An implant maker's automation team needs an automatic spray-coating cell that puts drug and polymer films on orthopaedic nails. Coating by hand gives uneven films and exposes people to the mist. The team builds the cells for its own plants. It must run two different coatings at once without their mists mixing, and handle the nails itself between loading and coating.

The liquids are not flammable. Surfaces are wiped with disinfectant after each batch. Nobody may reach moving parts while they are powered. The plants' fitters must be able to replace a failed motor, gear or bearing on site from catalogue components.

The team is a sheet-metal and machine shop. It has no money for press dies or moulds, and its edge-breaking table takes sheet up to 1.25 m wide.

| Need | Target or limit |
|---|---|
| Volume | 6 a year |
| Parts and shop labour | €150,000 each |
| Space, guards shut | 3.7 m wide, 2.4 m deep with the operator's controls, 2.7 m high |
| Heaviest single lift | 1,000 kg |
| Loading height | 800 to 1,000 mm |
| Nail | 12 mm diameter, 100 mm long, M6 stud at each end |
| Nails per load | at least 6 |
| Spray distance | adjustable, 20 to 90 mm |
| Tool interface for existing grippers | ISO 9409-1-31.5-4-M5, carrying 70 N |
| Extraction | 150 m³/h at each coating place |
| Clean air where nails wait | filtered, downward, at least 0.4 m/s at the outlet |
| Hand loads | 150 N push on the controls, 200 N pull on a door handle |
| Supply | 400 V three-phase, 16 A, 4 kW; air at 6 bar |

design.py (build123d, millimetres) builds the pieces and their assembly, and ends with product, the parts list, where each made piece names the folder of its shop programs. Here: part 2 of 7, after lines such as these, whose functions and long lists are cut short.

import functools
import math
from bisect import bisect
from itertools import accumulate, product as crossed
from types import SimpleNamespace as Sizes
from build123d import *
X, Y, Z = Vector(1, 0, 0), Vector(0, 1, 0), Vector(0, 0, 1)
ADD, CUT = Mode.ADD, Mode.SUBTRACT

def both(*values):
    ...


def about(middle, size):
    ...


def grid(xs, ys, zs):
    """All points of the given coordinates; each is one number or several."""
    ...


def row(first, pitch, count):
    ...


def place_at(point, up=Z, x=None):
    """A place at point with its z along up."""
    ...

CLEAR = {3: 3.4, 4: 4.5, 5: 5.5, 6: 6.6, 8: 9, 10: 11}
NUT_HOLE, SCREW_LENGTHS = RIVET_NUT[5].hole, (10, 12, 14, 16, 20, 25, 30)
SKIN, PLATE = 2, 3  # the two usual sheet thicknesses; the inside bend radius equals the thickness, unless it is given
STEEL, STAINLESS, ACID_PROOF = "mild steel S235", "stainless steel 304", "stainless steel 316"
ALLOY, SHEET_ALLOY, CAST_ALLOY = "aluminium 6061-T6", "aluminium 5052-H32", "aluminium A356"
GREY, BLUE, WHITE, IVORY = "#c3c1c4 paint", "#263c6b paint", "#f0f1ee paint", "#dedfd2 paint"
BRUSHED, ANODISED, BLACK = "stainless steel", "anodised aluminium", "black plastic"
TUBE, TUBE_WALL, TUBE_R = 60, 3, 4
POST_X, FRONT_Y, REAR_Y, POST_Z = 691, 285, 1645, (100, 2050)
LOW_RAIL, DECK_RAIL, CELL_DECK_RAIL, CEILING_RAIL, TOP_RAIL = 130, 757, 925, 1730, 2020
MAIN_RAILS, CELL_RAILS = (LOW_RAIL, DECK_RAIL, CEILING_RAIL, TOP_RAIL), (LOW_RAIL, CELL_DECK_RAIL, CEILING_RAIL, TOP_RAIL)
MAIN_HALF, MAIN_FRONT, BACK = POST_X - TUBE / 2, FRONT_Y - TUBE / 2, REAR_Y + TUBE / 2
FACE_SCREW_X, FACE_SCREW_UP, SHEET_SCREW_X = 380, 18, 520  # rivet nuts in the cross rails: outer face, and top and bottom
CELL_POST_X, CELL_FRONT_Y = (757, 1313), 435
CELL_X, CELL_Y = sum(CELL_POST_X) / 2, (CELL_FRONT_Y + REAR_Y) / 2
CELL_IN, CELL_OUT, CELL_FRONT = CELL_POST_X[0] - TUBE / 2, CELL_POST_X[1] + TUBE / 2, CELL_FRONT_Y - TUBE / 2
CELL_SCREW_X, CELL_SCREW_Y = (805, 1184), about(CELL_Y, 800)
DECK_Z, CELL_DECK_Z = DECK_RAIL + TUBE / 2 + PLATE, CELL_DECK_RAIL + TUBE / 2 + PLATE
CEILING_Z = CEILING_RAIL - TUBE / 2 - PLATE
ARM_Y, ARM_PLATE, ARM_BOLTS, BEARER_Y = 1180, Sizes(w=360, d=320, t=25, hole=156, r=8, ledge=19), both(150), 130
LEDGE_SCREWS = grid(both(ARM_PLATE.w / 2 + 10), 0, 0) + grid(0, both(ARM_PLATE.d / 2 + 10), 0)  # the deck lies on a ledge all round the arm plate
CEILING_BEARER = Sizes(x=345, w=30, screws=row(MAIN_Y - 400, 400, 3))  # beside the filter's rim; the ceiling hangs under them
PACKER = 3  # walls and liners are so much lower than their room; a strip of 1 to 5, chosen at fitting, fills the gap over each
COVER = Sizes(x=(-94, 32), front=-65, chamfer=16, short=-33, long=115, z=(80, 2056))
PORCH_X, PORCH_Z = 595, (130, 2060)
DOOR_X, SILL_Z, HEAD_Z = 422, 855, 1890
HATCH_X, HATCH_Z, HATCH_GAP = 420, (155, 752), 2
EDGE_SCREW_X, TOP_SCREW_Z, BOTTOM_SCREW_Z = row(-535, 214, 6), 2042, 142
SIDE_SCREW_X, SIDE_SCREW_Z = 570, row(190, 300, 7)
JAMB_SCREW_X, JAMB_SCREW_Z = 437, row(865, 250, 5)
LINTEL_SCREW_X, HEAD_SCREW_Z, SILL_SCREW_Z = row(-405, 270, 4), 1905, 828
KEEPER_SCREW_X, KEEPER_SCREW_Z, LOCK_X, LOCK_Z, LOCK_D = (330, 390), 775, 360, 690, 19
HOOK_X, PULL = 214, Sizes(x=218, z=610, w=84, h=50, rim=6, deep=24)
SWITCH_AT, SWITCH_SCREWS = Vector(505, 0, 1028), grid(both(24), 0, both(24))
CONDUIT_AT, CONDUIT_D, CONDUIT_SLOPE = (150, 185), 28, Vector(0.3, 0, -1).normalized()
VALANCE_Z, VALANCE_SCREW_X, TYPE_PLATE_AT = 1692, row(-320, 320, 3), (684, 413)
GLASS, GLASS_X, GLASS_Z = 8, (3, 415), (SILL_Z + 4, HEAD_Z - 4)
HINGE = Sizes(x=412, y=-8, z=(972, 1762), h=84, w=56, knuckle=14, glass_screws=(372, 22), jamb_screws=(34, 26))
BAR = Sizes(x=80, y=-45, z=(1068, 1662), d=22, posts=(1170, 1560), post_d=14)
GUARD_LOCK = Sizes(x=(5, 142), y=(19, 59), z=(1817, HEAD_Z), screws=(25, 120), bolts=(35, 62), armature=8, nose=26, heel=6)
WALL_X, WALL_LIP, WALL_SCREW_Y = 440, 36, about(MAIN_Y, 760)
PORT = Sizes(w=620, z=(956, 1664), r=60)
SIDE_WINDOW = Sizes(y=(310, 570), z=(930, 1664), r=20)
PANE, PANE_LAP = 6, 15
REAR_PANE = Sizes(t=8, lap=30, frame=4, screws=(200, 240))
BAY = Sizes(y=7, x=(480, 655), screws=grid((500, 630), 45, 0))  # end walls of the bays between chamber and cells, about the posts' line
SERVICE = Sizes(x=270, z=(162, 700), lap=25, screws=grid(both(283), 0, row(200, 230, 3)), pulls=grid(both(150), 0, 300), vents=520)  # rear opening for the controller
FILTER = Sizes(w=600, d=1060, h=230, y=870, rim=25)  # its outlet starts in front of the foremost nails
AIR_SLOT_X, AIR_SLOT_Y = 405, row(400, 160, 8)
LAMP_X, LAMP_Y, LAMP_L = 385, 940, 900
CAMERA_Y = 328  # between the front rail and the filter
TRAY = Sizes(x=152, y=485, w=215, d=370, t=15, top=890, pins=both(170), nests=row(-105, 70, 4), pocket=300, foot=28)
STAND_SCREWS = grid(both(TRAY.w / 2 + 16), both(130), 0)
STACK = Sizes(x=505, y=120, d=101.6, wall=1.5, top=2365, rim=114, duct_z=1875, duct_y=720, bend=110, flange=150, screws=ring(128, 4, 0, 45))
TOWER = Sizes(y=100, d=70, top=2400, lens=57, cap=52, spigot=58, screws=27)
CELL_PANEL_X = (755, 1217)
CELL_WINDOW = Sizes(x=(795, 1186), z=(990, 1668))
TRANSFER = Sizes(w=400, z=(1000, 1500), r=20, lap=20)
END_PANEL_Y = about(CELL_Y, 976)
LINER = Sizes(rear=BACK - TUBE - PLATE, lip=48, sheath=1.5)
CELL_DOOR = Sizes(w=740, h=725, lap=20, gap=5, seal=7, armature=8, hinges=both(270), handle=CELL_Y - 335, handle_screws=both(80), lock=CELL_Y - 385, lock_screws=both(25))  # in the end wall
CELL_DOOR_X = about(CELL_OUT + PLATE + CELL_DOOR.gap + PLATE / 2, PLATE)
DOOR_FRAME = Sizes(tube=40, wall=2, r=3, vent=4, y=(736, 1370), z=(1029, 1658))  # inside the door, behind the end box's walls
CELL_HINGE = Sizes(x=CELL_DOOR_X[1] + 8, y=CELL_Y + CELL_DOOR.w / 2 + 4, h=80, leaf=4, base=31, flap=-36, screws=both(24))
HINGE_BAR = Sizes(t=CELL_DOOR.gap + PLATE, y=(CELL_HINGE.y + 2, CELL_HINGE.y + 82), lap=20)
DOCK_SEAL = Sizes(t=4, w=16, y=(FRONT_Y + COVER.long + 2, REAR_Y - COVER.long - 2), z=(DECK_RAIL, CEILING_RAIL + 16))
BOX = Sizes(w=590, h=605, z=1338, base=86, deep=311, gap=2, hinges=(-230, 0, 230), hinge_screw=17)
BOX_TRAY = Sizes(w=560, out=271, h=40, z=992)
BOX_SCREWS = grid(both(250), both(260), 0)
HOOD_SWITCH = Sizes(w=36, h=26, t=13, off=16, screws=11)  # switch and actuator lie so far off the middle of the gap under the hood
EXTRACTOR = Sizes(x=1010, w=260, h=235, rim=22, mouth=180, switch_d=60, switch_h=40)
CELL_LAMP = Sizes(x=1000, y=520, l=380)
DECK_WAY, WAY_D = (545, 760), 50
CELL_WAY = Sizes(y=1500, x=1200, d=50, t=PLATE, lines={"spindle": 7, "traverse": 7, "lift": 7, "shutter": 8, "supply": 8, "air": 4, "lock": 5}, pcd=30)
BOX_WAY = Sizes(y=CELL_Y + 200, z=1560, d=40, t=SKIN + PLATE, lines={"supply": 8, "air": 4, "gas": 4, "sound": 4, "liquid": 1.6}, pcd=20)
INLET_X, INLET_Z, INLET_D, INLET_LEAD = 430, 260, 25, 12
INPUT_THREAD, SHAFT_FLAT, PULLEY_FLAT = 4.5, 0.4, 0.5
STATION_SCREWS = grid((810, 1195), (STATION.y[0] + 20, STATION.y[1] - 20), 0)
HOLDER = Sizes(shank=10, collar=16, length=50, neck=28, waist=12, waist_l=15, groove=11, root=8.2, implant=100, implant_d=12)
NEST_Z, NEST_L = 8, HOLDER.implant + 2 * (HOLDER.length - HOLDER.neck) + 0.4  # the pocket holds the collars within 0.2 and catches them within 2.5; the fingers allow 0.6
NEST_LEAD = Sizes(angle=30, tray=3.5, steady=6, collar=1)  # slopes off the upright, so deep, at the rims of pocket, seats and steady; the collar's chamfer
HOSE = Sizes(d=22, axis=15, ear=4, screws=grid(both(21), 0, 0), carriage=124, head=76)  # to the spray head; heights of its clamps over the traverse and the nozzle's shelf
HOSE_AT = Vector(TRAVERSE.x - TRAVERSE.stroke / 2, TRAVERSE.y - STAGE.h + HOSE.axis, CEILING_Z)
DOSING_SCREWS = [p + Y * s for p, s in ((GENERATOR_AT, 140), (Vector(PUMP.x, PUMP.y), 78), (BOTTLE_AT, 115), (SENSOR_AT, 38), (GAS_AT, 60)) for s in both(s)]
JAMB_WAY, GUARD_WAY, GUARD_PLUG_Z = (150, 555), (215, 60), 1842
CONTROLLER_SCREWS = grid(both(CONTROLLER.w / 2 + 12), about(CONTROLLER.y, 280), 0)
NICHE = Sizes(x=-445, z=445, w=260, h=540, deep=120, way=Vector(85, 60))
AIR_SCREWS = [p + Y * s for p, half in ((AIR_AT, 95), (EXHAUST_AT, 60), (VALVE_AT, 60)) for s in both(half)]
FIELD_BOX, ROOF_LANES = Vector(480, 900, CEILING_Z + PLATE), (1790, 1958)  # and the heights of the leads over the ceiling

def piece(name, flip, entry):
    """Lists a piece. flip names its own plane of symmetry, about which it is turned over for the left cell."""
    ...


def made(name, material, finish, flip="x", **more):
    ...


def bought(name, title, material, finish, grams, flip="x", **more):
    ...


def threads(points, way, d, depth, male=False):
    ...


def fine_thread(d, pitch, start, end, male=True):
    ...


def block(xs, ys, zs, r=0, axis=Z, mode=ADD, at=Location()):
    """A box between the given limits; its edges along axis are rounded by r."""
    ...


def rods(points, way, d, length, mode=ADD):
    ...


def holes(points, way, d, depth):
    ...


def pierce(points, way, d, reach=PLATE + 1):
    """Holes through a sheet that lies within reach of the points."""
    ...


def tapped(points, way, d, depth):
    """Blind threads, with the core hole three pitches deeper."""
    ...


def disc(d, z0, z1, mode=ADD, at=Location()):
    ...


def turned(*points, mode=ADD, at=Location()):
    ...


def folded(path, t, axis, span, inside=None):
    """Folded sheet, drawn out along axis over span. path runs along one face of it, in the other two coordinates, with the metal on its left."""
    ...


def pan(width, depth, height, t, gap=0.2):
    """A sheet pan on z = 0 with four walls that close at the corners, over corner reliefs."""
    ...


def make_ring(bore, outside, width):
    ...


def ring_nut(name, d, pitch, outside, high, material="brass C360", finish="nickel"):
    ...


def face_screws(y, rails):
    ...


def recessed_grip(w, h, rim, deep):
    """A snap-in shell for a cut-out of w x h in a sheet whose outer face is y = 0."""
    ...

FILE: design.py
def surround_screws():
    return (grid(EDGE_SCREW_X, 0, (BOTTOM_SCREW_Z, TOP_SCREW_Z)) + grid(both(SIDE_SCREW_X), 0, SIDE_SCREW_Z)
            + grid(both(JAMB_SCREW_X), 0, JAMB_SCREW_Z) + grid(LINTEL_SCREW_X, 0, (SILL_SCREW_Z, HEAD_SCREW_Z)))


@made("Front surround", STEEL, GREY)
def make_front_surround():
    with BuildPart() as panel:
        block(both(PORCH_X), (0, SKIN), PORCH_Z, 2, Y)
        block(both(DOOR_X), (0, SKIN), (SILL_Z, HEAD_Z), 2, Y, CUT)
        block(both(HATCH_X), (0, SKIN), HATCH_Z, 2, Y, CUT)
        pierce(surround_screws() + grid(both(*KEEPER_SCREW_X), 0, KEEPER_SCREW_Z), Y, CLEAR[5])
        pierce([SWITCH_AT], Y, 12)
        pierce([SWITCH_AT + p for p in SWITCH_SCREWS], Y, CLEAR[4])
    return panel.part


@made("Hatch", STEEL, GREY)
def make_hatch():
    with BuildPart() as hatch:
        block(both(HATCH_X - HATCH_GAP), (0, SKIN), (HATCH_Z[0] + HATCH_GAP, HATCH_Z[1] - HATCH_GAP), 2, Y)
        for x in both(PULL.x):
            block(about(x, PULL.w), (0, SKIN), about(PULL.z, PULL.h), 3, Y, CUT)
        pierce(grid(both(LOCK_X), 0, LOCK_Z), Y, LOCK_D + 0.4)
    return hatch.part


@made("Hatch hook", STEEL, GREY)
def make_hatch_hook():
    with BuildPart() as hook:
        block(about(0, 40), (SKIN, 2 * SKIN), (-7, 40), 4, Y)
    return hook.part


@made("Lock keeper", STAINLESS, BRUSHED)
def make_lock_keeper():
    with BuildPart() as keeper:
        block(about(0, 90), (SKIN, SKIN + PLATE), (-55, 15), 4, Y)
        pierce(grid([x - LOCK_X for x in KEEPER_SCREW_X], SKIN, 0), Y, NUT_HOLE)
    return keeper.part


@bought("Hatch pull", "recessed pull 96 x 62, snap-in, with spring clips", STAINLESS, BRUSHED, 75)
def make_hatch_pull():
    with BuildPart() as pull:
        recessed_grip(PULL.w, PULL.h, PULL.rim, PULL.deep)
        block(about(0, PULL.w - 3), (-2, 1), (4, PULL.h / 2 - 1.5))  # finger lip
    return pull.part


ring_nut("Lock nut", LOCK_D, 1, 25, 4)


@bought("Cam lock", "quarter-turn lock M19 x 16 with M5 cam screw", "zinc", "#2c2c2e paint", 35, threads=threads(grid(0, 16, 0), -Y, 5, 9) + fine_thread(LOCK_D, 1, (0, 0, 0), (0, 13, 0)))
def make_cam_lock():
    with BuildPart() as lock:
        turned((0, -16), (10, -16), (10, -13), (LOCK_D, -13), (LOCK_D, 0), (26, 0), (22, 3), (0, 3), at=place_at((0, 0, 0), -Y))
        block(about(0, 3), (-3, 1), about(0, 10), mode=CUT)
        holes(grid(0, 16, 0), -Y, 5, 9)
    return lock.part


@bought("Lock cam", "cranked cam 45 for quarter-turn lock", STEEL, "zinc steel", 20)
def make_lock_cam():
    with BuildPart() as cam:
        folded([(19, -10), (19, 16), (SKIN + 2 * PLATE, 28), (SKIN + 2 * PLATE, 45)], PLATE, X, about(0, 18))
        pierce(grid(0, 17, 0), Y, CLEAR[5])
    return cam.part


@made("Valance", STEEL, "#9aa096 paint")
def make_valance():
    with BuildPart() as sheet:
        block(both(DOOR_X - 1), (MAIN_FRONT - SKIN, MAIN_FRONT), (VALANCE_Z, HEAD_Z - 1), 2, Y)
        pierce(grid(VALANCE_SCREW_X, MAIN_FRONT, CEILING_RAIL), Y, CLEAR[5])
    return sheet.part


SWITCH = "lockable main switch 32 A, 3-pole, red knob on yellow plate 64 x 64"


@bought("Main switch", SWITCH, "PA6", BLACK, 170, threads=threads([p + Y * SKIN for p in SWITCH_SCREWS], Y, 4, 12))
def make_main_switch():
    with BuildPart() as switch:
        block(about(0, 58), (SKIN, 50), about(0, 58), 3, Y)
        holes([p + Y * SKIN for p in SWITCH_SCREWS], Y, 4, 12)
        holes(grid(0, 0, 0), Y, 6.06, 20)
    return switch.part


@bought("Main switch plate", SWITCH, "ABS", "#d8a410 plastic", 20)
def make_main_switch_plate():
    with BuildPart() as plate:
        block(about(0, 64), (-6, 0), about(0, 64), 5, Y)
        holes(SWITCH_SCREWS, -Y, CLEAR[4], 6)
        holes([p - Y * 3 for p in SWITCH_SCREWS], -Y, 8, 3)
        holes(grid(0, 0, 0), -Y, 10, 6)
    return plate.part


@bought("Main switch knob", SWITCH, "PA6", "#b3161a plastic", 25)
def make_main_switch_knob():
    with BuildPart() as knob:
        rods(grid(0, -6.2, 0), -Y, 46, 9)
        block(about(0, 13), (-32, -15), about(0, 46), 5, Y)
        rods(grid(0, -7, 0), Y, 6, 25)
    return knob.part


@bought("Conduit gland", "conduit gland M32 x 1.5 for 28 mm conduit", "PA6", BLACK, 22, threads=fine_thread(32, 1.5, (0, 0, -11), (0, 0, 0)))
def make_conduit_gland():
    with BuildPart() as gland:
        turned((CONDUIT_D, -11), (32, -11), (32, 0), (40, 0), (40, 5), (36, 5), (36, 16, 2), (CONDUIT_D, 16))
    return gland.part


@bought("Type plate", "type plate 44 x 150, anodised, self-adhesive", ALLOY, "#8b8d90 anodised aluminium", 18)
def make_type_plate():
    with BuildPart() as plate:
        block(about(0, 44), (-1, 0), about(0, 150), 3, Y)
    return plate.part


# ---------------------------------------------------------------- doors

def glass_screws(y):
    return grid(HINGE.glass_screws[0], y, [z + s for z in HINGE.z for s in both(HINGE.glass_screws[1])])


def armature_bolts(y):
    return grid(GUARD_LOCK.bolts, y, GUARD_PLUG_Z)


@bought("Glass door", "toughened glass 8 mm, 412 x 1027, drilled, edges polished", "glass", "clear", 8450, "y")
def make_glass_door():
    with BuildPart() as door:
        block(GLASS_X, about(0, GLASS), GLASS_Z, 3, Y)
        pierce(glass_screws(0) + armature_bolts(0) + grid(BAR.x, 0, BAR.posts), Y, 9, GLASS)
    return door.part


DOOR_HINGE = "glass door hinge 84 x 62, stainless, with gaskets and 90 degree stop"


@bought("Door hinge leaf", DOOR_HINGE, STAINLESS, "#5b5755 paint", 190, "z")
def make_door_hinge_leaf():
    """About its pin; it lies on the jamb."""
    wall = DOOR_X - HINGE.x
    with BuildPart() as leaf:
        block((wall - 4, wall), (-5, 54), about(0, HINGE.h))
        for s in (-1, 1):
            disc(HINGE.knuckle, s * 22, s * HINGE.h / 2)
            block((0, wall), about(0, 10), (s * 22, s * HINGE.h / 2))
        block((0, HINGE.knuckle / 2 + 0.5), about(0, 16), both(22), mode=CUT)
        disc(6, -22, 22)
        pierce(grid(wall, HINGE.jamb_screws[0] - HINGE.y, both(HINGE.jamb_screws[1])), X, CLEAR[5], 5)
    return leaf.part


@bought("Door hinge clamp", DOOR_HINGE, STAINLESS, "#5b5755 paint", 260, "z", threads=threads(grid(HINGE.glass_screws[0] - HINGE.x, SKIN - 1 - HINGE.y, both(HINGE.glass_screws[1])), -Y, 6, 9))
def make_door_hinge_clamp():
    face = SKIN - 1 - HINGE.y
    with BuildPart() as clamp:
        block((-HINGE.w, -HINGE.knuckle / 2 - 1), (-3, face), about(0, HINGE.h), 2, Y)
        block((-HINGE.knuckle, 0), (-3, 4), both(21.9))
        disc(HINGE.knuckle, -21.9, 21.9)
        disc(6.06, -22, 22, CUT)
        holes(grid(HINGE.glass_screws[0] - HINGE.x, face, both(HINGE.glass_screws[1])), -Y, 6, 9)
    return clamp.part


def make_glass_washer(d):
    with BuildPart() as washer:
        turned((6.4, -3), (8.6, -3), (8.6, 0), (d, 0), (d, 1), (6.4, 1))
    return washer.part


for washer_name, washer_d, colour in (("Glass washer", 20, "#5b5755"), ("Armature washer", 16, "#e6dfdf")):
    bought(washer_name, f"glass fixing washer {washer_d} x 6.4 x 1 with collar 8.6 x 3", "PA6", colour + " plastic", 0.5)(functools.partial(make_glass_washer, washer_d))


@made("Handle bar", STAINLESS, "#77716c steel")
def make_handle_bar():
    half = (BAR.z[1] - BAR.z[0]) / 2
    with BuildPart() as bar:
        disc(BAR.d, -half, half)
        seats = grid(0, BAR.d / 2, [z - sum(BAR.z) / 2 for z in BAR.posts])
        holes(seats, -Y, BAR.post_d + 0.2, 3)
        tapped(seats, -Y, 6, 15)
    return bar.part


@made("Handle post", STAINLESS, BRUSHED)
def make_handle_post():
    length = SKIN - 1 - (BAR.y + BAR.d / 2 - 3)
    with BuildPart() as post:
        turned((CLEAR[6], 0), (BAR.post_d - 1, 0), (BAR.post_d, 0.5), (BAR.post_d, length - 0.5), (BAR.post_d - 1, length), (CLEAR[6], length))
    return post.part


def lock_outline(inset, depth):
    """The shape of lock and armature, round toward the middle of the doors."""
    (x0, x1), (z0, z1) = GUARD_LOCK.x, (GUARD_LOCK.z[0], GUARD_LOCK.z[1] - 10)
    with BuildSketch(Plane.XZ, mode=Mode.PRIVATE) as outline:
        with Locations(((x0 + x1) / 2, (z0 + z1) / 2)):
            Rectangle(x1 - x0 - 2 * inset, z1 - z0 - 2 * inset)
        fillet(outline.vertices().sort_by(Axis.X)[:2], GUARD_LOCK.nose - inset)
        fillet(outline.vertices().sort_by(Axis.X)[-2:], GUARD_LOCK.heel - inset)
    extrude(outline.sketch, amount=depth / 2, both=True)


@bought("Guard lock", "magnetic guard lock 24 V, 500 N, two safety outputs", "PBT-GF30", "#e6dfdf plastic", 480, "y")
def make_guard_lock():
    depth = GUARD_LOCK.y[1] - GUARD_LOCK.y[0]
    with BuildPart() as lock:
        lock_outline(0, depth)
        block((GUARD_LOCK.x[0] + 10, GUARD_LOCK.x[1] - 10), about(0, depth - 12), (GUARD_LOCK.z[1] - 20, GUARD_LOCK.z[1]))
        rods(grid(GUARD_LOCK.x[1], 0, GUARD_PLUG_Z), X, 15, 40)
        holes(grid(GUARD_LOCK.screws, 0, GUARD_LOCK.z[1]), -Z, CLEAR[5], 80)
        holes(grid(GUARD_LOCK.screws, 0, GUARD_LOCK.z[1] - 20), -Z, 10, 60)
    return lock.part


@bought("Guard lock armature", "coded armature plate for guard lock, 8 thick, two M6 threads", STEEL, "#e6dfdf paint", 400, "y", threads=threads(armature_bolts(-GUARD_LOCK.armature / 2), Y, 6, GUARD_LOCK.armature))
def make_guard_lock_armature():
    with BuildPart() as plate:
        lock_outline(3, GUARD_LOCK.armature)
        pierce(armature_bolts(0), Y, 6, GUARD_LOCK.armature)
    return plate.part


# ---------------------------------------------------------------- chamber

def main_sheet(t):
    """A sheet that slides in between the posts, from z = 0 up."""
    block(both(MAIN_HALF - 4), (MAIN_FRONT, BACK), (0, t), 3)  # the joints of chamber and bays are sealed with silicone, left off
    pierce(main_sheet_screws(0), Z, CLEAR[5])


def main_sheet_screws(z):
    return grid(both(SHEET_SCREW_X), (FRONT_Y, REAR_Y), z)


def wall_screws(z):
    return grid(WALL_X + WALL_LIP - 14, WALL_SCREW_Y, z)


def bay_screws():
    return [Vector(p.X, y + s * p.Y) for y, s in ((FRONT_Y, 1), (REAR_Y, -1)) for p in BAY.screws]


def mirrored(points):
    return points + [Vector(-p.X, p.Y, p.Z) for p in points]


@made("Floor pan", STEEL, GREY)
def make_floor_pan():
    with BuildPart() as sheet:
        main_sheet(PLATE)
        pierce(CONTROLLER_SCREWS, Z, NUT_HOLE)
    return sheet.part


@made("Deck", STAINLESS, "#77797a steel")
def make_deck():
    with BuildPart() as sheet:
        main_sheet(PLATE)
        block(about(0, ARM_PLATE.w + 2), about(ARM_Y, ARM_PLATE.d + 2), (0, PLATE), ARM_PLATE.r + 1, mode=CUT)
        pierce([p + Y * ARM_Y for p in LEDGE_SCREWS], Z, CLEAR[5])
        with BuildSketch():
            with Locations(*grid(both(AIR_SLOT_X), AIR_SLOT_Y, 0)):
                SlotOverall(120, 14, rotation=90)
        extrude(amount=PLATE, mode=CUT)
        pierce(mirrored(wall_screws(0) + bay_screws() + [p + Vector(TRAY.x, TRAY.y) for p in STAND_SCREWS]), Z, NUT_HOLE)
        pierce(grid(both(DECK_WAY[0]), DECK_WAY[1], 0), Z, WAY_D)
    return sheet.part


def filter_screws(z):
    return grid(both(FILTER.w / 2 + FILTER.rim / 2), about(FILTER.y, FILTER.d - 200), z)


def field_box_screws(z):
    return grid(FIELD_BOX.X, about(FIELD_BOX.Y, 230), z)


def ceiling_bearer_screws(z):
    return grid(both(CEILING_BEARER.x), CEILING_BEARER.screws, z)


@made("Ceiling", STAINLESS, BRUSHED)
def make_ceiling():
    with BuildPart() as sheet:
        main_sheet(PLATE)
        block(about(0, FILTER.w - 60), about(FILTER.y, FILTER.d - 60), (0, PLATE), 20, mode=CUT)
        pierce(mirrored(wall_screws(0) + bay_screws()) + filter_screws(0) + field_box_screws(0) + grid(both(LAMP_X), about(LAMP_Y, LAMP_L - 20), 0) + grid(both(40), CAMERA_Y, 0), Z, NUT_HOLE)
        pierce(grid(both(DECK_WAY[0]), DECK_WAY[1], 0), Z, WAY_D)
        pierce(grid(both(LAMP_X), LAMP_Y, 0) + grid(0, CAMERA_Y, 0), Z, 12)
        pierce(ceiling_bearer_screws(0), Z, CLEAR[5])
    return sheet.part


@made("Roof", STEEL, GREY)
def make_roof():
    with BuildPart() as sheet:
        block(both(POST_X + TUBE / 2), (MAIN_FRONT, BACK), (0, SKIN), 2)
        pierce(main_sheet_screws(0), Z, CLEAR[5])
        with BuildSketch():  # air intake
            with Locations((0, FILTER.y)):
                with GridLocations(260, 50, 2, 10):
                    SlotOverall(230, 20)
        extrude(amount=SKIN, mode=CUT)
    return sheet.part


WALL_TOP = CEILING_Z - PACKER


def make_packer(along, across, screws):
    """It lies along x on a wall's upper lip, about the line of its screws."""
    with BuildPart() as strip:
        block(along, across, about(0, PACKER), 2)
        pierce(grid(screws, 0, 0), Z, CLEAR[6])
    return strip.part


def packer(name, material, *sizes):
    made(name, material, BRUSHED, "z")(functools.partial(make_packer, *sizes))


packer("Wall packer", STAINLESS, (MAIN_FRONT, BACK), (-14, WALL_LIP - 14), WALL_SCREW_Y)
packer("Bay packer", STAINLESS, (WALL_X + WALL_LIP + 1, BAY.x[1]), (BAY.y - BAY.screws[0].Y, 15), [p.X for p in BAY.screws])


@made("Right chamber wall", STEEL, WHITE)
def make_right_chamber_wall():
    with BuildPart() as wall:
        folded([(WALL_X + WALL_LIP, WALL_TOP), (WALL_X, WALL_TOP), (WALL_X, DECK_Z), (WALL_X + WALL_LIP, DECK_Z)], SKIN, Y, (MAIN_FRONT, BACK))
        block(about(WALL_X, 10), about(ARM_Y, PORT.w), PORT.z, PORT.r, X, CUT)
        block(about(WALL_X, 10), SIDE_WINDOW.y, SIDE_WINDOW.z, SIDE_WINDOW.r, X, CUT)
        pierce(wall_screws((DECK_Z, WALL_TOP)), Z, CLEAR[6])
    return wall.part


@made("Left chamber wall", STEEL, WHITE)
def make_left_chamber_wall():
    return mirror(make_right_chamber_wall(), Plane.YZ)


@made("Bay wall", STEEL, WHITE, "z")
def make_bay_wall():
    """It closes a bay between the chamber's wall and a post."""
    half, lip = (WALL_TOP - DECK_Z) / 2, BAY.screws[0].Y + 15
    with BuildPart() as wall:
        folded([(lip, half), (BAY.y, half), (BAY.y, -half), (lip, -half)], SKIN, X, BAY.x)
        block((WALL_X + SKIN + 0.5, MAIN_HALF - 0.5), (BAY.y, BAY.y + SKIN), both(half - 5))
        pierce([p + Z * z for p in BAY.screws for z in both(half)], Z, CLEAR[6])
    return wall.part


def lapped(span, lap=PANE_LAP):
    return (span[0] - lap, span[1] + lap)


@bought("Side pane", "toughened glass 6 mm, 290 x 764", "glass", "clear", 3320)
def make_side_pane():
    with BuildPart() as pane:
        block(about(0, PANE), lapped(SIDE_WINDOW.y), lapped(SIDE_WINDOW.z), 10, X)
    return pane.part


def rear_pane_screws(y):
    (across, up), out, middle = REAR_PANE.screws, REAR_PANE.lap / 2, sum(PORT.z) / 2
    return grid(row(-across, across, 3), y, lapped(PORT.z, out)) + grid(both(PORT.w / 2 + out), y, row(middle - up, up, 3))


def rear_pane_outline(t):
    block(lapped(about(0, PORT.w), REAR_PANE.lap), (-t, 0), lapped(PORT.z, REAR_PANE.lap), PORT.r + REAR_PANE.lap, Y)


@bought("Rear pane", "polycarbonate guard pane 8 mm, hard coated, 680 x 768, drilled", "PC", "clear", 4950)
def make_rear_pane():
    """It lies inside the rear panel, so that a blow from the arm presses it onto its lap."""
    with BuildPart() as pane:
        rear_pane_outline(REAR_PANE.t)
        holes(rear_pane_screws(0), -Y, 7, REAR_PANE.t)
    return pane.part


@made("Rear pane frame", STEEL, WHITE)
def make_rear_pane_frame():
    with BuildPart() as frame:
        rear_pane_outline(REAR_PANE.frame)
        block(about(0, PORT.w), both(REAR_PANE.frame), PORT.z, PORT.r, Y, CUT)
        holes(rear_pane_screws(0), -Y, 5, REAR_PANE.frame)
    return frame.part


@made("Rear panel", STEEL, WHITE)
def make_rear_panel():
    with BuildPart() as panel:
        block(both(PORCH_X), (0, SKIN), COVER.z, 2, Y)
        block(about(0, PORT.w), (0, SKIN), PORT.z, PORT.r, Y, CUT)
        block(both(SERVICE.x), (0, SKIN), SERVICE.z, 10, Y, CUT)
        block(about(NICHE.x, NICHE.w - 2 * SKIN), (0, SKIN), about(NICHE.z, NICHE.h - 2 * SKIN), 2, Y, CUT)
        pierce(face_screws(0, MAIN_RAILS) + rear_pane_screws(0), Y, CLEAR[5])
        pierce(SERVICE.screws, Y, NUT_HOLE)
        pierce(grid(INLET_X, 0, INLET_Z), Y, INLET_D + 0.5)
    return panel.part


@made("Air niche", STEEL, WHITE)
def make_air_niche():
    with BuildPart() as niche:
        pan(NICHE.w, NICHE.h, NICHE.deep, SKIN)
        pierce(AIR_SCREWS, Z, NUT_HOLE)
        pierce([NICHE.way], Z, WAY_D)
    return niche.part


@made("Service cover", STEEL, WHITE)
def make_service_cover():
    with BuildPart() as cover:
        block(both(SERVICE.x + SERVICE.lap), (0, SKIN), lapped(SERVICE.z, SERVICE.lap), 5, Y)
        for p in SERVICE.pulls:
            block(about(p.X, PULL.w), (0, SKIN), about(p.Z, PULL.h), 3, Y, CUT)
        pierce(SERVICE.screws, Y, CLEAR[5])
        with BuildSketch(Plane.XZ):  # the chamber's air leaves here, past the controller
            with Locations((0, SERVICE.vents)):
                with GridLocations(220, 30, 2, 9):
                    SlotOverall(180, 8)
        extrude(amount=-SKIN, mode=CUT)
    return cover.part


ring_nut("Gland nut", INLET_D, 1.5, 32, 6, "PA6", BLACK)


@bought("Inlet gland", "inlet gland M25 x 1.5, nylon, for 9 to 16", "PA6", BLACK, 20, threads=fine_thread(INLET_D, 1.5, (0, 0, -10), (0, 0, 0)))
def make_inlet_gland():
    with BuildPart() as gland:
        turned((INLET_LEAD, -10), (INLET_D, -10), (INLET_D, 0), (33, 0), (33, 7), (29, 7), (29, 28, 5), (INLET_LEAD, 28))
    return gland.part


@bought("Fan filter unit", "fan filter unit 600 x 1060, H14, with foam gasket, 230 V 150 W, 900 m3/h", ALLOY, "aluminium", 28000)
def make_fan_filter_unit():
    with BuildPart() as unit:
        block(about(0, FILTER.w), about(FILTER.y, FILTER.d), (0, FILTER.h))
        block(about(0, FILTER.w + 2 * FILTER.rim), about(FILTER.y, FILTER.d), (0, SKIN))
        turned((0, FILTER.h - 40), (320, FILTER.h - 40), (340, FILTER.h), (0, FILTER.h), mode=CUT, at=Pos(0, FILTER.y))
        disc(110, FILTER.h - 40, FILTER.h - 10, at=Pos(0, FILTER.y))
        pierce(filter_screws(0), Z, CLEAR[5])
    return unit.part


def tube_lamp(length):
    """Along y, hanging under z = 0, with a tab at each end."""
    block(about(0, 36), about(0, length - 44), (-30, 0), 10, Y)
    block(about(0, 24), about(0, length), (-SKIN, 0))
    pierce(grid(0, about(0, length - 20), 0), Z, CLEAR[5])


@bought("Chamber lamp", "LED machine lamp 900 mm, 24 V 24 W", "PC", "white plastic", 620)
def make_chamber_lamp():
    with BuildPart() as lamp:
        tube_lamp(LAMP_L)
    return lamp.part


@bought("Camera", "smart camera with lens and ring light, 24 V 12 W", ALLOY, "#30343a paint", 520)
def make_camera():
    with BuildPart() as camera:
        block(about(0, 100), about(0, 40), (-SKIN, 0), 6)
        block(about(0, 52), about(0, 52), (-34, 0), 6)
        turned((0, -52), (30, -52), (36, -60), (70, -60), (70, -48), (40, -34), (0, -34))
        pierce(grid(both(40), 0, 0), Z, CLEAR[5])
    return camera.part


@made("Tray stand", STAINLESS, "#6b6e69 steel")
def make_tray_stand():
    half, high = TRAY.w / 2, TRAY.top - TRAY.t - DECK_Z
    with BuildPart() as stand:
        folded([(half + TRAY.foot, PLATE), (half, PLATE), (half, high), (-half, high), (-half, PLATE), (-half - TRAY.foot, PLATE)], PLATE, Y, about(0, TRAY.d))
        pierce(STAND_SCREWS, Z, CLEAR[5])
        pierce(grid(0, TRAY.pins, high), Z, NUT_HOLE)
    return stand.part


@bought("Locating pin", "locating pin 8 g6 x 12 with M5 stud", "stainless steel 420", BRUSHED, 6, threads=threads(grid(0, 0, 0), -Z, 5, 10, True))
def make_locating_pin():
    with BuildPart() as pin:
        turned((0, -10), (5, -10), (5, 0), (7.96, 0), (7.96, 9), (5, 12), (0, 12))
    return pin.part


def open_slot(width, floor, top, lead, length, at):
    """Cuts a slot along z of at, open toward +y, whose mouth widens over lead."""
    half, flare = width / 2, lead * math.tan(math.radians(NEST_LEAD.angle))
    flank = [(half, floor), (half, top - lead), (half + flare, top)]
    with BuildSketch(Plane(at), mode=Mode.PRIVATE) as profile:
        Polygon(*flank, *[(-x, y) for x, y in flank[::-1]], align=None)
    extrude(profile.sketch, amount=length / 2, both=True, mode=CUT)


@made("Tray", ALLOY, ANODISED)
def make_tray():
    with BuildPart() as tray:
        block(about(0, TRAY.w), about(0, TRAY.d), (0, TRAY.t), 10)
        block(about(0, NEST_L), about(0, TRAY.pocket), (3, TRAY.t), 10, mode=CUT)
        with BuildSketch(Plane.XY.offset(TRAY.t - NEST_LEAD.tray)):
            RectangleRounded(NEST_L, TRAY.pocket, 10)
        extrude(amount=NEST_LEAD.tray, taper=-NEST_LEAD.angle, mode=CUT)
        for y in TRAY.nests:  # seats for the ends of four holders
            open_slot(HOLDER.shank + 0.4, NEST_Z, TRAY.t, NEST_LEAD.tray, TRAY.w, place_at(Y * y, X))
        holes(grid(0, TRAY.pins[0], 0), Z, 8, TRAY.t)
        with BuildSketch():  # a slot for the second pin takes up the stand's tolerance
            with Locations((0, TRAY.pins[1])):
                SlotOverall(12, 8, rotation=90)
        extrude(amount=TRAY.t, mode=CUT)
    return tray.part


# ---------------------------------------------------------------- exhaust and tower

def duct(length):
    disc(STACK.d, 0, length)
    disc(STACK.d - 2 * STACK.wall, 0, length, CUT)


@made("Stack", STAINLESS, BRUSHED)
def make_stack():
    with BuildPart() as tube:
        duct(STACK.top - STACK.duct_z - STACK.bend)
    return tube.part


@made("Stack rim", STAINLESS, BRUSHED)
def make_stack_rim():
    return make_ring(STACK.d + 0.4, STACK.rim, 4)


@made("Stack flange", STAINLESS, BRUSHED)
def make_stack_flange():
    with BuildPart() as flange:
        add(make_ring(STACK.d + 0.4, STACK.flange, PLATE))
        pierce(STACK.screws, Z, CLEAR[5])
    return flange.part


@made("Long duct", STAINLESS, BRUSHED)
def make_long_duct():
    with BuildPart() as tube:
        duct(STACK.duct_y - STACK.y - 2 * STACK.bend)
    return tube.part


@made("Short duct", STAINLESS, BRUSHED)
def make_short_duct():
    with BuildPart() as tube:
        duct(EXTRACTOR.x - EXTRACTOR.w / 2 - STACK.x - STACK.bend)
    return tube.part


@bought("Duct bend", "weld bend 90 degrees, 101.6 x 1.5, R110, stainless", STAINLESS, BRUSHED, 640, "y")
def make_duct_bend():
    """It leaves z = 0 upward and turns toward +x."""
    with BuildPart() as bend:
        with BuildSketch():
            Circle(STACK.d / 2)
            Circle(STACK.d / 2 - STACK.wall, mode=CUT)
        revolve(axis=Axis((STACK.bend, 0, 0), Y), revolution_arc=90)
    return bend.part


def extractor_screws(z):
    return grid(about(EXTRACTOR.x, EXTRACTOR.w - 60), about(STACK.duct_y, EXTRACTOR.w + EXTRACTOR.rim), z)


@bought("Extractor", "filter fan box 260, H13 and carbon, with foam gasket and lip-sealed socket 100, 230 V 60 W, 150 m3/h, with 24 V airflow switch set to 110 m3/h", STAINLESS, BRUSHED, 7500, "y")
def make_extractor():
    outlet = Vector(-EXTRACTOR.w / 2, 0, STACK.duct_z - CEILING_Z - PLATE)
    with BuildPart() as box:
        block(about(0, EXTRACTOR.w), about(0, EXTRACTOR.w), (0, EXTRACTOR.h), 4)
        block(about(0, EXTRACTOR.w), about(0, EXTRACTOR.w + 2 * EXTRACTOR.rim), (0, SKIN))
        turned((STACK.d + 0.4, 0), (STACK.d + 8, 0), (STACK.d + 8, 20), (STACK.d + 0.4, 20), at=place_at(outlet, -X))  # socket for the duct
        disc(EXTRACTOR.switch_d, EXTRACTOR.h, EXTRACTOR.h + EXTRACTOR.switch_h)  # airflow switch, tapped across the fan's inlet cone
        disc(EXTRACTOR.mouth, 0, 200, CUT)
        holes([outlet], X, STACK.d - 2 * STACK.wall, EXTRACTOR.w / 2)
        pierce([p - Vector(EXTRACTOR.x, STACK.duct_y) for p in extractor_screws(0)], Z, CLEAR[5])
    return box.part


TOWER_NAME = "signal tower 70 mm, 24 V, red, amber and green, on tube foot"
LENS_Z = TOWER.top - PORCH_Z[1] - TOWER.cap - 3 * TOWER.lens


@bought("Tower foot", TOWER_NAME, "PA6", BLACK, 230)
def make_tower_foot():
    with BuildPart() as foot:
        turned((10, -5), (13.6, -5), (13.6, 0), (70, 0), (70, 4), (34, 4), (28, 30), (24, 30), (24, LENS_Z - 52), (36, LENS_Z - 46), (TOWER.d, LENS_Z - 40, 6), (TOWER.d, LENS_Z), (TOWER.spigot, LENS_Z), (TOWER.spigot, LENS_Z + 8), (0, LENS_Z + 8), (0, LENS_Z - 20), (10, LENS_Z - 20))
        pierce(grid(both(TOWER.screws), 0, 0), Z, CLEAR[5], 5)
    return foot.part


def make_tower_lens():
    with BuildPart() as lens:
        turned((0, 9), (TOWER.spigot, 9), (TOWER.spigot, 0), (TOWER.d - 3, 0), (TOWER.d, 2), (TOWER.d, TOWER.lens - 2), (TOWER.d - 3, TOWER.lens),
               (TOWER.spigot, TOWER.lens), (TOWER.spigot, TOWER.lens + 8), (0, TOWER.lens + 8))
    return lens.part


LENSES = {"Green lens": "#14622f plastic", "Amber lens": "#d2601a plastic", "Red lens": "#b01820 plastic"}
for lens_name, colour in LENSES.items():
    bought(lens_name, TOWER_NAME, "PC", colour, 85)(make_tower_lens)


@bought("Tower sounder", TOWER_NAME, "PC", BLACK, 90)
def make_tower_sounder():
    with BuildPart() as cap:
        turned((0, 9), (TOWER.spigot, 9), (TOWER.spigot, 0), (TOWER.d, 0), (TOWER.d, TOWER.cap, 5), (0, TOWER.cap))
    return cap.part


# ---------------------------------------------------------------- cell housing

def cell_sheet_screws(z):
    return grid(CELL_POST_X, CELL_SCREW_Y, z)


def cell_sheet(t, ys=(CELL_FRONT + TUBE + 1, LINER.rear - 1)):  # the joints of a cell's lining are sealed with silicone, left off
    block((CELL_IN, CELL_OUT), ys, about(0, t), 2)
    pierce(cell_sheet_screws(0), Z, CLEAR[5])


@made("Cell deck", ACID_PROOF, BRUSHED, "z")
def make_cell_deck():
    with BuildPart() as sheet:
        cell_sheet(PLATE)
        pierce(STATION_SCREWS, Z, NUT_HOLE)
        pierce(grid(CELL_WAY.x, CELL_WAY.y, 0), Z, CELL_WAY.d)
    return sheet.part


@made("Cell ceiling", ACID_PROOF, BRUSHED, "z")
def make_cell_ceiling():
    with BuildPart() as sheet:
        cell_sheet(PLATE)
        pierce(grid(EXTRACTOR.x, STACK.duct_y, 0), Z, EXTRACTOR.mouth)
        pierce(extractor_screws(0) + grid(about(CELL_LAMP.x, CELL_LAMP.l - 20), CELL_LAMP.y, 0) + [Vector(HOSE_AT.X, HOSE_AT.Y + p.X) for p in HOSE.screws], Z, NUT_HOLE)
        pierce(grid(CELL_LAMP.x, CELL_LAMP.y, 0), Z, 12)
    return sheet.part


@made("Cell roof", STEEL, GREY, "z")
def make_cell_roof():
    with BuildPart() as sheet:
        cell_sheet(SKIN, (CELL_FRONT, BACK))
    return sheet.part


def cell_panel(xs, zs, rails):
    block(xs, about(0, SKIN), zs, 2, Y)
    pierce(grid(CELL_SCREW_X, 0, rails), Y, CLEAR[5])


@made("Upper cell front", STEEL, GREY, "y")
def make_upper_cell_front():
    with BuildPart() as panel:
        cell_panel(CELL_PANEL_X, (WINDOW_Z[1] + 2, COVER.z[1]), CELL_RAILS[2:])
    return panel.part


@made("Lower cell front", STEEL, GREY, "y")
def make_lower_cell_front():
    with BuildPart() as panel:
        cell_panel(CELL_PANEL_X, (COVER.z[0], CELL_DECK_Z - PLATE - 2), CELL_RAILS[:2])
    return panel.part


@made("Cell back", STEEL, GREY, "y")
def make_cell_back():
    with BuildPart() as panel:
        cell_panel((CELL_IN, CELL_PANEL_X[1]), COVER.z, CELL_RAILS)
    return panel.part


WINDOW_Z = (CELL_DECK_Z - PLATE, CEILING_Z + PLATE - PACKER)
WINDOW_MID = sum(WINDOW_Z) / 2
BETWEEN_POSTS = (CELL_IN + TUBE + 4, CELL_OUT - TUBE - 4)
SIDE_LINER_Y = (CELL_FRONT + TUBE + 2, LINER.rear - 0.5)
packer("Cell end packer", ACID_PROOF, BETWEEN_POSTS, (-TUBE / 2, LINER.lip - TUBE / 2), CELL_SCREW_X)

packer("Side liner packer", ACID_PROOF, SIDE_LINER_Y, (-TUBE / 2, LINER.lip - TUBE / 2), CELL_SCREW_Y)


def cell_end(y):
    """A sheet across the cell behind y, about its middle height, with lips that lie on the cross rails. It ends just short of both posts."""
    half = WINDOW_Z[1] - WINDOW_MID
    folded([(y + PLATE + LINER.lip, half), (y, half), (y, -half), (y + PLATE + LINER.lip, -half)], PLATE, X, BETWEEN_POSTS)
    pierce(grid(CELL_SCREW_X, y + PLATE + TUBE / 2, both(half)), Z, CLEAR[6])
    return half


@made("Rear liner", ACID_PROOF, BRUSHED, "z")
def make_rear_liner():
    with BuildPart() as liner:
        half, ys = cell_end(LINER.rear), (LINER.rear, LINER.rear + PLATE)
        for x in CELL_POST_X:
            block(about(x, TUBE - 1), ys, both(half))
        block(CELL_POST_X, ys, both(half - 8))
    return liner.part


@made("Post sheath", ACID_PROOF, BRUSHED, "z")
def make_post_sheath():
    """About a front post's middle; it covers the two faces that look into the cell."""
    out, end = TUBE / 2, 0.5 - TUBE / 2
    with BuildPart() as sheath:
        folded([(end, out), (out, out), (out, end)], LINER.sheath, Z, about(0, WALL_TOP - CELL_DECK_Z))
    return sheath.part


def door_opening(x, z):
    block(about(x, 10), about(CELL_Y, CELL_DOOR.w - 2 * CELL_DOOR.lap), about(z, CELL_DOOR.h - 2 * CELL_DOOR.lap), 20, X, CUT)


def cell_hinge_screws(x, leaf, z):
    return grid(x, CELL_HINGE.y + leaf, [z + h + s for h in CELL_DOOR.hinges for s in CELL_HINGE.screws])


def cell_lock_screws(x, z):
    return grid(x, CELL_DOOR.lock, [z + s for s in CELL_DOOR.lock_screws])


@made("Side liner", ACID_PROOF, BRUSHED, "z")
def make_side_liner():
    half, lip = WALL_TOP - WINDOW_MID, CELL_OUT - LINER.lip
    with BuildPart() as liner:
        folded([(lip, -half), (CELL_OUT, -half), (CELL_OUT, half), (lip, half)], SKIN, Y, SIDE_LINER_Y)
        door_opening(CELL_OUT, 0)
        pierce(grid(CELL_POST_X[1], CELL_SCREW_Y, both(half)), Z, CLEAR[6])
        pierce(cell_lock_screws(CELL_OUT, 0), X, CLEAR[5])
    return liner.part


@made("Window frame", STAINLESS, "#57524b steel", "z")
def make_window_frame():
    front = CELL_FRONT - PLATE
    with BuildPart() as frame:
        half = cell_end(front)
        block((CELL_PANEL_X[0], CELL_POST_X[1]), (front, CELL_FRONT), both(half - 8))
        block(CELL_WINDOW.x, about(front, 10), [z - WINDOW_MID for z in about(WINDOW_MID, CELL_WINDOW.z[1] - CELL_WINDOW.z[0])], 4, Y, CUT)
    return frame.part


@bought("Cell pane", "toughened glass 6 mm, 403 x 690", "glass", "clear", 4170, "z")
def make_cell_pane():
    with BuildPart() as pane:
        block(lapped(CELL_WINDOW.x, 6), (CELL_FRONT, CELL_FRONT + PANE), lapped(about(0, CELL_WINDOW.z[1] - CELL_WINDOW.z[0]), 6), 4, Y)
    return pane.part


@bought("Cell lamp", "LED machine lamp 380 mm, 24 V 10 W", "PC", "white plastic", 290)
def make_cell_lamp():
    with BuildPart() as lamp:
        tube_lamp(CELL_LAMP.l)
    return lamp.part


@made("Gate wall", ACID_PROOF, BRUSHED)
def make_gate_wall():
    """It laps the main frame's rails and blue covers, and so closes the bay as well as the cell."""
    with BuildPart() as wall:
        block(about(0, PLATE), (FRONT_Y + COVER.long - 15, REAR_Y - 15), (DECK_RAIL - 15, CEILING_RAIL + TUBE / 2), 2, X)
        block(about(0, PLATE), about(ARM_Y, TRANSFER.w), TRANSFER.z, TRANSFER.r, X, CUT)
        pierce(grid(0, CELL_SCREW_Y, CELL_RAILS[1:3]), X, CLEAR[5])
        pierce(gate_screws(0) + guide_screws(0), X, NUT_HOLE)
    return wall.part


@bought("Docking seal", "EPDM foam tape 16 x 4, self-adhesive, cut to length", "foam", "black rubber", 10)
def make_docking_seal():
    with BuildPart() as tape:
        block(about(0, DOCK_SEAL.t), DOCK_SEAL.y, about(0, DOCK_SEAL.w))
    return tape.part


BOX_AT = Plane(origin=(CELL_DOOR_X[1], CELL_Y, BOX.z), x_dir=Y, z_dir=X).location  # x to the rear, y up, z outward
BOX_TRAY_SCREWS = grid(0, [CELL_Y + y for y in both(88, BOX_TRAY.w / 2 - 16)], BOX_TRAY.z + 28)


@made("End panel", STEEL, GREY)
def make_end_panel():
    with BuildPart() as panel:
        block(about(0, PLATE), END_PANEL_Y, COVER.z, 2, X)
        pierce(grid(0, CELL_SCREW_Y, CELL_RAILS), X, CLEAR[5])
        door_opening(0, WINDOW_MID)
        pierce(cell_lock_screws(0, WINDOW_MID) + cell_hinge_screws(0, CELL_HINGE.base, WINDOW_MID), X, CLEAR[5])
    return panel.part


def hinge_bar_screws(x):
    return grid(x, CELL_SCREW_Y[1], CELL_RAILS[1:3])


@made("Hinge bar", STEEL, GREY)
def make_hinge_bar():
    """It lies on the end panel, flush with the door, and leads the door's weight into the rails of deck and ceiling."""
    with BuildPart() as bar:
        block(about(0, HINGE_BAR.t), HINGE_BAR.y, lapped(CELL_RAILS[1:3], HINGE_BAR.lap), 5, X)
        pierce(hinge_bar_screws(0), X, CLEAR[5])
        pierce(cell_hinge_screws(0, CELL_HINGE.base, WINDOW_MID), X, 5)
    return bar.part


def cell_handle_screws(x):
    return grid(x, CELL_DOOR.handle, [WINDOW_MID + s for s in CELL_DOOR.handle_screws])


@made("Cell door", ACID_PROOF, BRUSHED)
def make_cell_door():
    """Its welded frame keeps it flat under the end box. It opens on nozzle, shutter, purge cup and drip tray."""
    with BuildPart() as door:
        block(about(0, PLATE), about(CELL_Y, CELL_DOOR.w), about(WINDOW_MID, CELL_DOOR.h), 10, X)
        pierce([Vector(0, CELL_Y + p.X, BOX.z + p.Y) for p in BOX_SCREWS + DOSING_SCREWS] + BOX_TRAY_SCREWS + cell_hinge_screws(0, CELL_HINGE.flap, WINDOW_MID), X, NUT_HOLE)
        pierce(cell_handle_screws(0) + cell_armature_bolts(0, WINDOW_MID), X, CLEAR[5])
        pierce(grid(0, BOX_WAY.y, BOX_WAY.z), X, BOX_WAY.d)
    return door.part


def make_door_member(length):
    """A mitred tube of the door's frame, along x; +y is the frame's inside."""
    half, tube, bore = length / 2, DOOR_FRAME.tube, DOOR_FRAME.tube - 2 * DOOR_FRAME.wall
    with BuildPart() as member:
        with BuildSketch():
            Polygon((-half, -tube / 2), (half, -tube / 2), (half - tube, tube / 2), (tube - half, tube / 2), align=None)
        extrude(amount=tube / 2, both=True)
        block(both(half), about(0, tube), about(0, tube), DOOR_FRAME.r, X, Mode.INTERSECT)
        block(both(half), about(0, bore), about(0, bore), DOOR_FRAME.r - DOOR_FRAME.wall, X, CUT)
        holes([Y * tube / 2], -Y, DOOR_FRAME.vent, DOOR_FRAME.wall)  # vents the weld; welded shut last
    return member.part


DOOR_MEMBERS = {"Door rail": DOOR_FRAME.y[1] - DOOR_FRAME.y[0], "Door stile": DOOR_FRAME.z[1] - DOOR_FRAME.z[0]}
for member_name, member_length in DOOR_MEMBERS.items():
    made(member_name, ACID_PROOF, BRUSHED)(functools.partial(make_door_member, member_length))


@bought("Cell door seal", "hollow EPDM sponge profile 16 x 7, self-adhesive, 60 N a metre when pressed by 2, laid as a frame", "foam", "black rubber", 60)
def make_cell_door_seal():  # drawn solid
    with BuildPart() as tape:
        for inset, r, mode in ((2, 10, ADD), (CELL_DOOR.lap - 2, 22, CUT)):
            block(about(0, CELL_DOOR.seal), about(CELL_Y, CELL_DOOR.w - 2 * inset), about(WINDOW_MID, CELL_DOOR.h - 2 * inset), r, X, mode)
    return tape.part


CELL_HINGE_NAME = "door hinge 80 x 90, stainless, 80 kg a pair, with 90 degree stop"


@bought("Cell hinge base", CELL_HINGE_NAME, STAINLESS, BRUSHED, 210, "z")
def make_cell_hinge_base():
    """About its pin; it lies on the hinge bar."""
    wall = CELL_DOOR_X[1] - CELL_HINGE.x
    with BuildPart() as leaf:
        block((wall, wall + CELL_HINGE.leaf), (8, CELL_HINGE.base + 13), about(0, CELL_HINGE.h))
        for s in (-1, 1):
            disc(16, s * 20.1, s * CELL_HINGE.h / 2)
            block((wall, 12), (0, 10), (s * 20.1, s * CELL_HINGE.h / 2))
        block((8, 12), (0, 10), about(0, CELL_HINGE.h))  # the stop
        disc(8, -21, 21)
        pierce(grid(wall, CELL_HINGE.base, CELL_HINGE.screws), X, CLEAR[5], 5)
    return leaf.part


@bought("Cell hinge flap", CELL_HINGE_NAME, STAINLESS, BRUSHED, 150, "z")
def make_cell_hinge_flap():
    door = CELL_DOOR_X[1] - CELL_HINGE.x
    with BuildPart() as leaf:
        block((door, door + CELL_HINGE.leaf), (CELL_HINGE.flap - 10, -9), about(0, CELL_HINGE.h))
        block((door, 0), (-12, -1), both(20))
        disc(15, -20, 20)
        disc(8.06, -20, 20, CUT)
        pierce(grid(door, CELL_HINGE.flap, CELL_HINGE.screws), X, CLEAR[5], 5)
    return leaf.part


CELL_LOCK_Y = (CELL_DOOR.lock + 39, CELL_DOOR.lock + 75)  # its pole face, in the door's opening


CELL_LOCK_FACE = CELL_DOOR_X[0] - CELL_DOOR.armature


def cell_armature_bolts(x, z):
    return grid(x, sum(CELL_LOCK_Y) / 2, [z + s for s in CELL_DOOR.lock_screws])


@bought("Cell lock", "magnetic guard lock, stainless, IP69K, 24 V, 500 N, latching, two safety outputs", STAINLESS, BRUSHED, 620, "z", threads=threads(cell_lock_screws(CELL_OUT - SKIN, 0), -X, 5, 12))
def make_cell_lock():
    wall = CELL_OUT - SKIN
    with BuildPart() as lock:
        block((wall - 26, wall), (CELL_DOOR.lock - 13, CELL_LOCK_Y[1]), about(0, 80), 4, X)
        block((wall, CELL_LOCK_FACE), CELL_LOCK_Y, about(0, 80), 4, X)
        holes(cell_lock_screws(wall, 0), -X, 5, 12)
    return lock.part


@bought("Cell lock armature", "coded armature plate for stainless guard lock, 8 thick, two M5 threads", "stainless steel 430", BRUSHED, 170,
        threads=threads(cell_armature_bolts(CELL_DOOR.armature / 2, 0), -X, 5, CELL_DOOR.armature))
def make_cell_lock_armature():
    with BuildPart() as plate:
        block(about(0, CELL_DOOR.armature), CELL_LOCK_Y, about(0, 80), 4, X)
        pierce(cell_armature_bolts(0, 0), X, 5, CELL_DOOR.armature)
    return plate.part


@bought("Cell handle", "bow handle 160, stainless, M5", STAINLESS, BRUSHED, 170, "z", threads=threads(grid(0, 0, CELL_DOOR.handle_screws), X, 5, 12))
def make_cell_handle():
    with BuildPart() as handle:
        rods(grid(0, 0, CELL_DOOR.handle_screws), X, 10, 34)
        disc(12, *lapped(CELL_DOOR.handle_screws, 10), at=Pos(34, 0, 0))
        holes(grid(0, 0, CELL_DOOR.handle_screws), X, 5, 12)
    return handle.part


@made("Right end box", STEEL, GREY)
def make_right_end_box():
    with BuildPart() as box:
        pan(BOX.w, BOX.h, BOX.base, SKIN)
        pierce(BOX_SCREWS + DOSING_SCREWS, Z, CLEAR[5])
        pierce(grid(BOX_WAY.y - CELL_Y, BOX_WAY.z - BOX.z, 0), Z, BOX_WAY.d)
        pierce(grid(-BOX.w / 2, BOX.hinges, BOX.base - BOX.hinge_screw), X, NUT_HOLE)
        pierce(hood_switch_screws(BOX.w / 2, BOX.base + BOX.gap / 2 - HOOD_SWITCH.off), X, CLEAR[4])
    return box.part


@made("Left end box", STEEL, GREY)
def make_left_end_box():
    return mirror(make_right_end_box(), Plane.YZ)


HOOD_DEEP = BOX.deep - BOX.base - BOX.gap


@made("Hood", STEEL, GREY, "y")
def make_hood():
    with BuildPart() as hood:
        pan(BOX.w, BOX.h, HOOD_DEEP, SKIN)
        pierce(grid(-BOX.w / 2, BOX.hinges, HOOD_DEEP - BOX.hinge_screw), X, NUT_HOLE)
        pierce(hood_switch_screws(BOX.w / 2, HOOD_DEEP + BOX.gap / 2 - HOOD_SWITCH.off), X, CLEAR[4])
    return hood.part


@made("Box tray", STEEL, GREY, "y")
def make_box_tray():
    with BuildPart() as tray:
        pan(BOX_TRAY.out, BOX_TRAY.w, BOX_TRAY.h, PLATE)
        pierce([Vector(-BOX_TRAY.out / 2, p.Y - CELL_Y, p.Z - BOX_TRAY.z) for p in BOX_TRAY_SCREWS], X, CLEAR[5])
    return tray.part


HOOD_HINGE, HOOD_PIN = "enclosure hinge 84 x 50, black zinc, with 100 degree stop", 9


def hood_hinge_leaf(s):
    """About its pin along y; the sheets lie at x = HOOD_PIN."""
    block((HOOD_PIN - 4, HOOD_PIN), about(0, 30), (s * 9, s * 26), 3, X)
    pierce(grid(HOOD_PIN, 0, s * (BOX.hinge_screw + BOX.gap / 2)), X, CLEAR[5], 5)


@bought("Hood hinge base", HOOD_HINGE, "zinc", "#17171a paint", 70, "y")
def make_hood_hinge_base():
    with BuildPart() as leaf:
        hood_hinge_leaf(-1)
        block((HOOD_PIN - 4, HOOD_PIN), about(0, 84), (-12, -9))
        for s in (-1, 1):
            rods(grid(0, s * 15.1, 0), Y * s, 17, 26.9)
            block((0, HOOD_PIN), (s * 15.1, s * 42), (-12, 0))
        rods(grid(0, -16, 0), Y, 6, 32)
    return leaf.part


@bought("Hood hinge flap", HOOD_HINGE, "zinc", "#17171a paint", 45, "y")
def make_hood_hinge_flap():
    with BuildPart() as leaf:
        hood_hinge_leaf(1)
        rods(grid(0, -15, 0), Y, 17, 30)
        block((0, HOOD_PIN), about(0, 30), (3, 12))
        pierce(grid(0, 0, 0), Y, 6.06, 16)
    return leaf.part


@bought("Hood catch", "magnetic catch 60 x 18, 5 kg, self-adhesive", "PA6", BLACK, 45, "y")
def make_hood_catch():
    with BuildPart() as catch:
        block((-18, 0), about(0, 60), (-30, 16), 2, Y)
    return catch.part


def hood_switch_screws(x, z):
    return grid(x, both(HOOD_SWITCH.screws), z)


def make_hood_switch():
    """It lies inside a wall whose inner face is x = 0; switch and actuator have the same case."""
    with BuildPart() as switch:
        block((-HOOD_SWITCH.t, 0), about(0, HOOD_SWITCH.w), about(0, HOOD_SWITCH.h), 2, X)
        holes(hood_switch_screws(0, 0), -X, 4, 8)
    return switch.part


for switch_name, switch_grams in (("Hood switch", 25), ("Hood switch actuator", 20)):
    bought(switch_name, "coded magnetic safety switch 36 x 26 x 13 with actuator, two channels, 24 V, closed within 8 mm, M4 threads", "PBT-GF30", BLACK, switch_grams, "y",
           threads=threads(hood_switch_screws(0, 0), -X, 4, 8))(make_hood_switch)


# ---------------------------------------------------------------- earthing

@bought("Earth stud", "weld stud M6 x 12, ISO 13918 PT, steel 4.8, copper plated", STEEL, "copper", 3, threads=threads([Z], Z, 6, 11, True))
def make_earth_stud():
    with BuildPart() as stud:
        turned((0, 0), (7.5, 0), (7.5, 1), (6, 1), (6, 11.4), (4.8, 12), (0, 12))
    return stud.part


@bought("Earth lug", "crimp ring terminal M6 for 4 to 6 mm2, with serrated eye", "copper", "nickel", 2, "y")
def make_earth_lug():
    with BuildPart() as lug:
        disc(12, 0, 1)
        block((0, 12), about(0, 6), (0, 1))
        rods([Vector(10, 0, 3)], X, 6, 12)
        disc(6.4, 0, 1, CUT)
    return lug.part


@piece("Earth nut", "x", {"bought": "ISO7040 M6", "finish": "zinc steel"})
def make_earth_nut():
    with BuildPart() as nut:
        with BuildSketch():
            RegularPolygon(5, 6, major_radius=False)
        extrude(amount=5.2)
        disc(9.4, 5.2, 7)
        disc(6, 0, 7, CUT)
    return nut.part


# ---------------------------------------------------------------- joint cartridges

def lifted(points, z):
    return [Vector(p.X, p.Y, z) for p in points]


def moved(at, points):
    return [(at * Location(p)).position for p in points]


def axis_of(at):
    return Plane(at).z_dir


def make_reducer_housing(j):
    with BuildPart() as case:
        turned((j.shaft + 0.9, -j.depth), (j.body - 1.6, -j.depth), (j.body - 0.02, 0.8 - j.depth), (j.body - 0.02, 0), (j.od, 0), (j.od, j.ft), (j.body, j.ft), (j.body, j.out - 4), (j.outd + 0.2, j.out - 4), (j.outd + 0.2, 2.2), (j.shaft + 0.9, 2.2))
        holes(j.flange_screws, Z, CLEAR[j.m], j.ft)
    return case.part


def make_reducer_output(j):
    with BuildPart() as output:
        turned((j.shaft + 0.1, 2.3), (j.outd - 0.02, 2.3), (j.outd - 0.02, j.out - 0.5), (j.outd - 1, j.out), (j.shaft + 0.1, j.out))
        holes(lifted([j.dowel], j.out), -Z, j.om, 2 * j.om)
        holes(lifted(j.output_screws, j.out), -Z, j.om, 1.5 * j.om)
    return output.part


def make_reducer_input(j):
    with BuildPart() as shaft:
        turned((j.bore, j.input), (j.ind - 0.02, j.input), (j.ind - 0.02, -j.depth - 0.1), (j.shaft, -j.depth - 0.1), (j.shaft, j.out - 1), (j.bore, j.out - 1))
        holes(lifted(j.input_screws, j.input), Z, j.im, INPUT_THREAD)
    return shaft.part
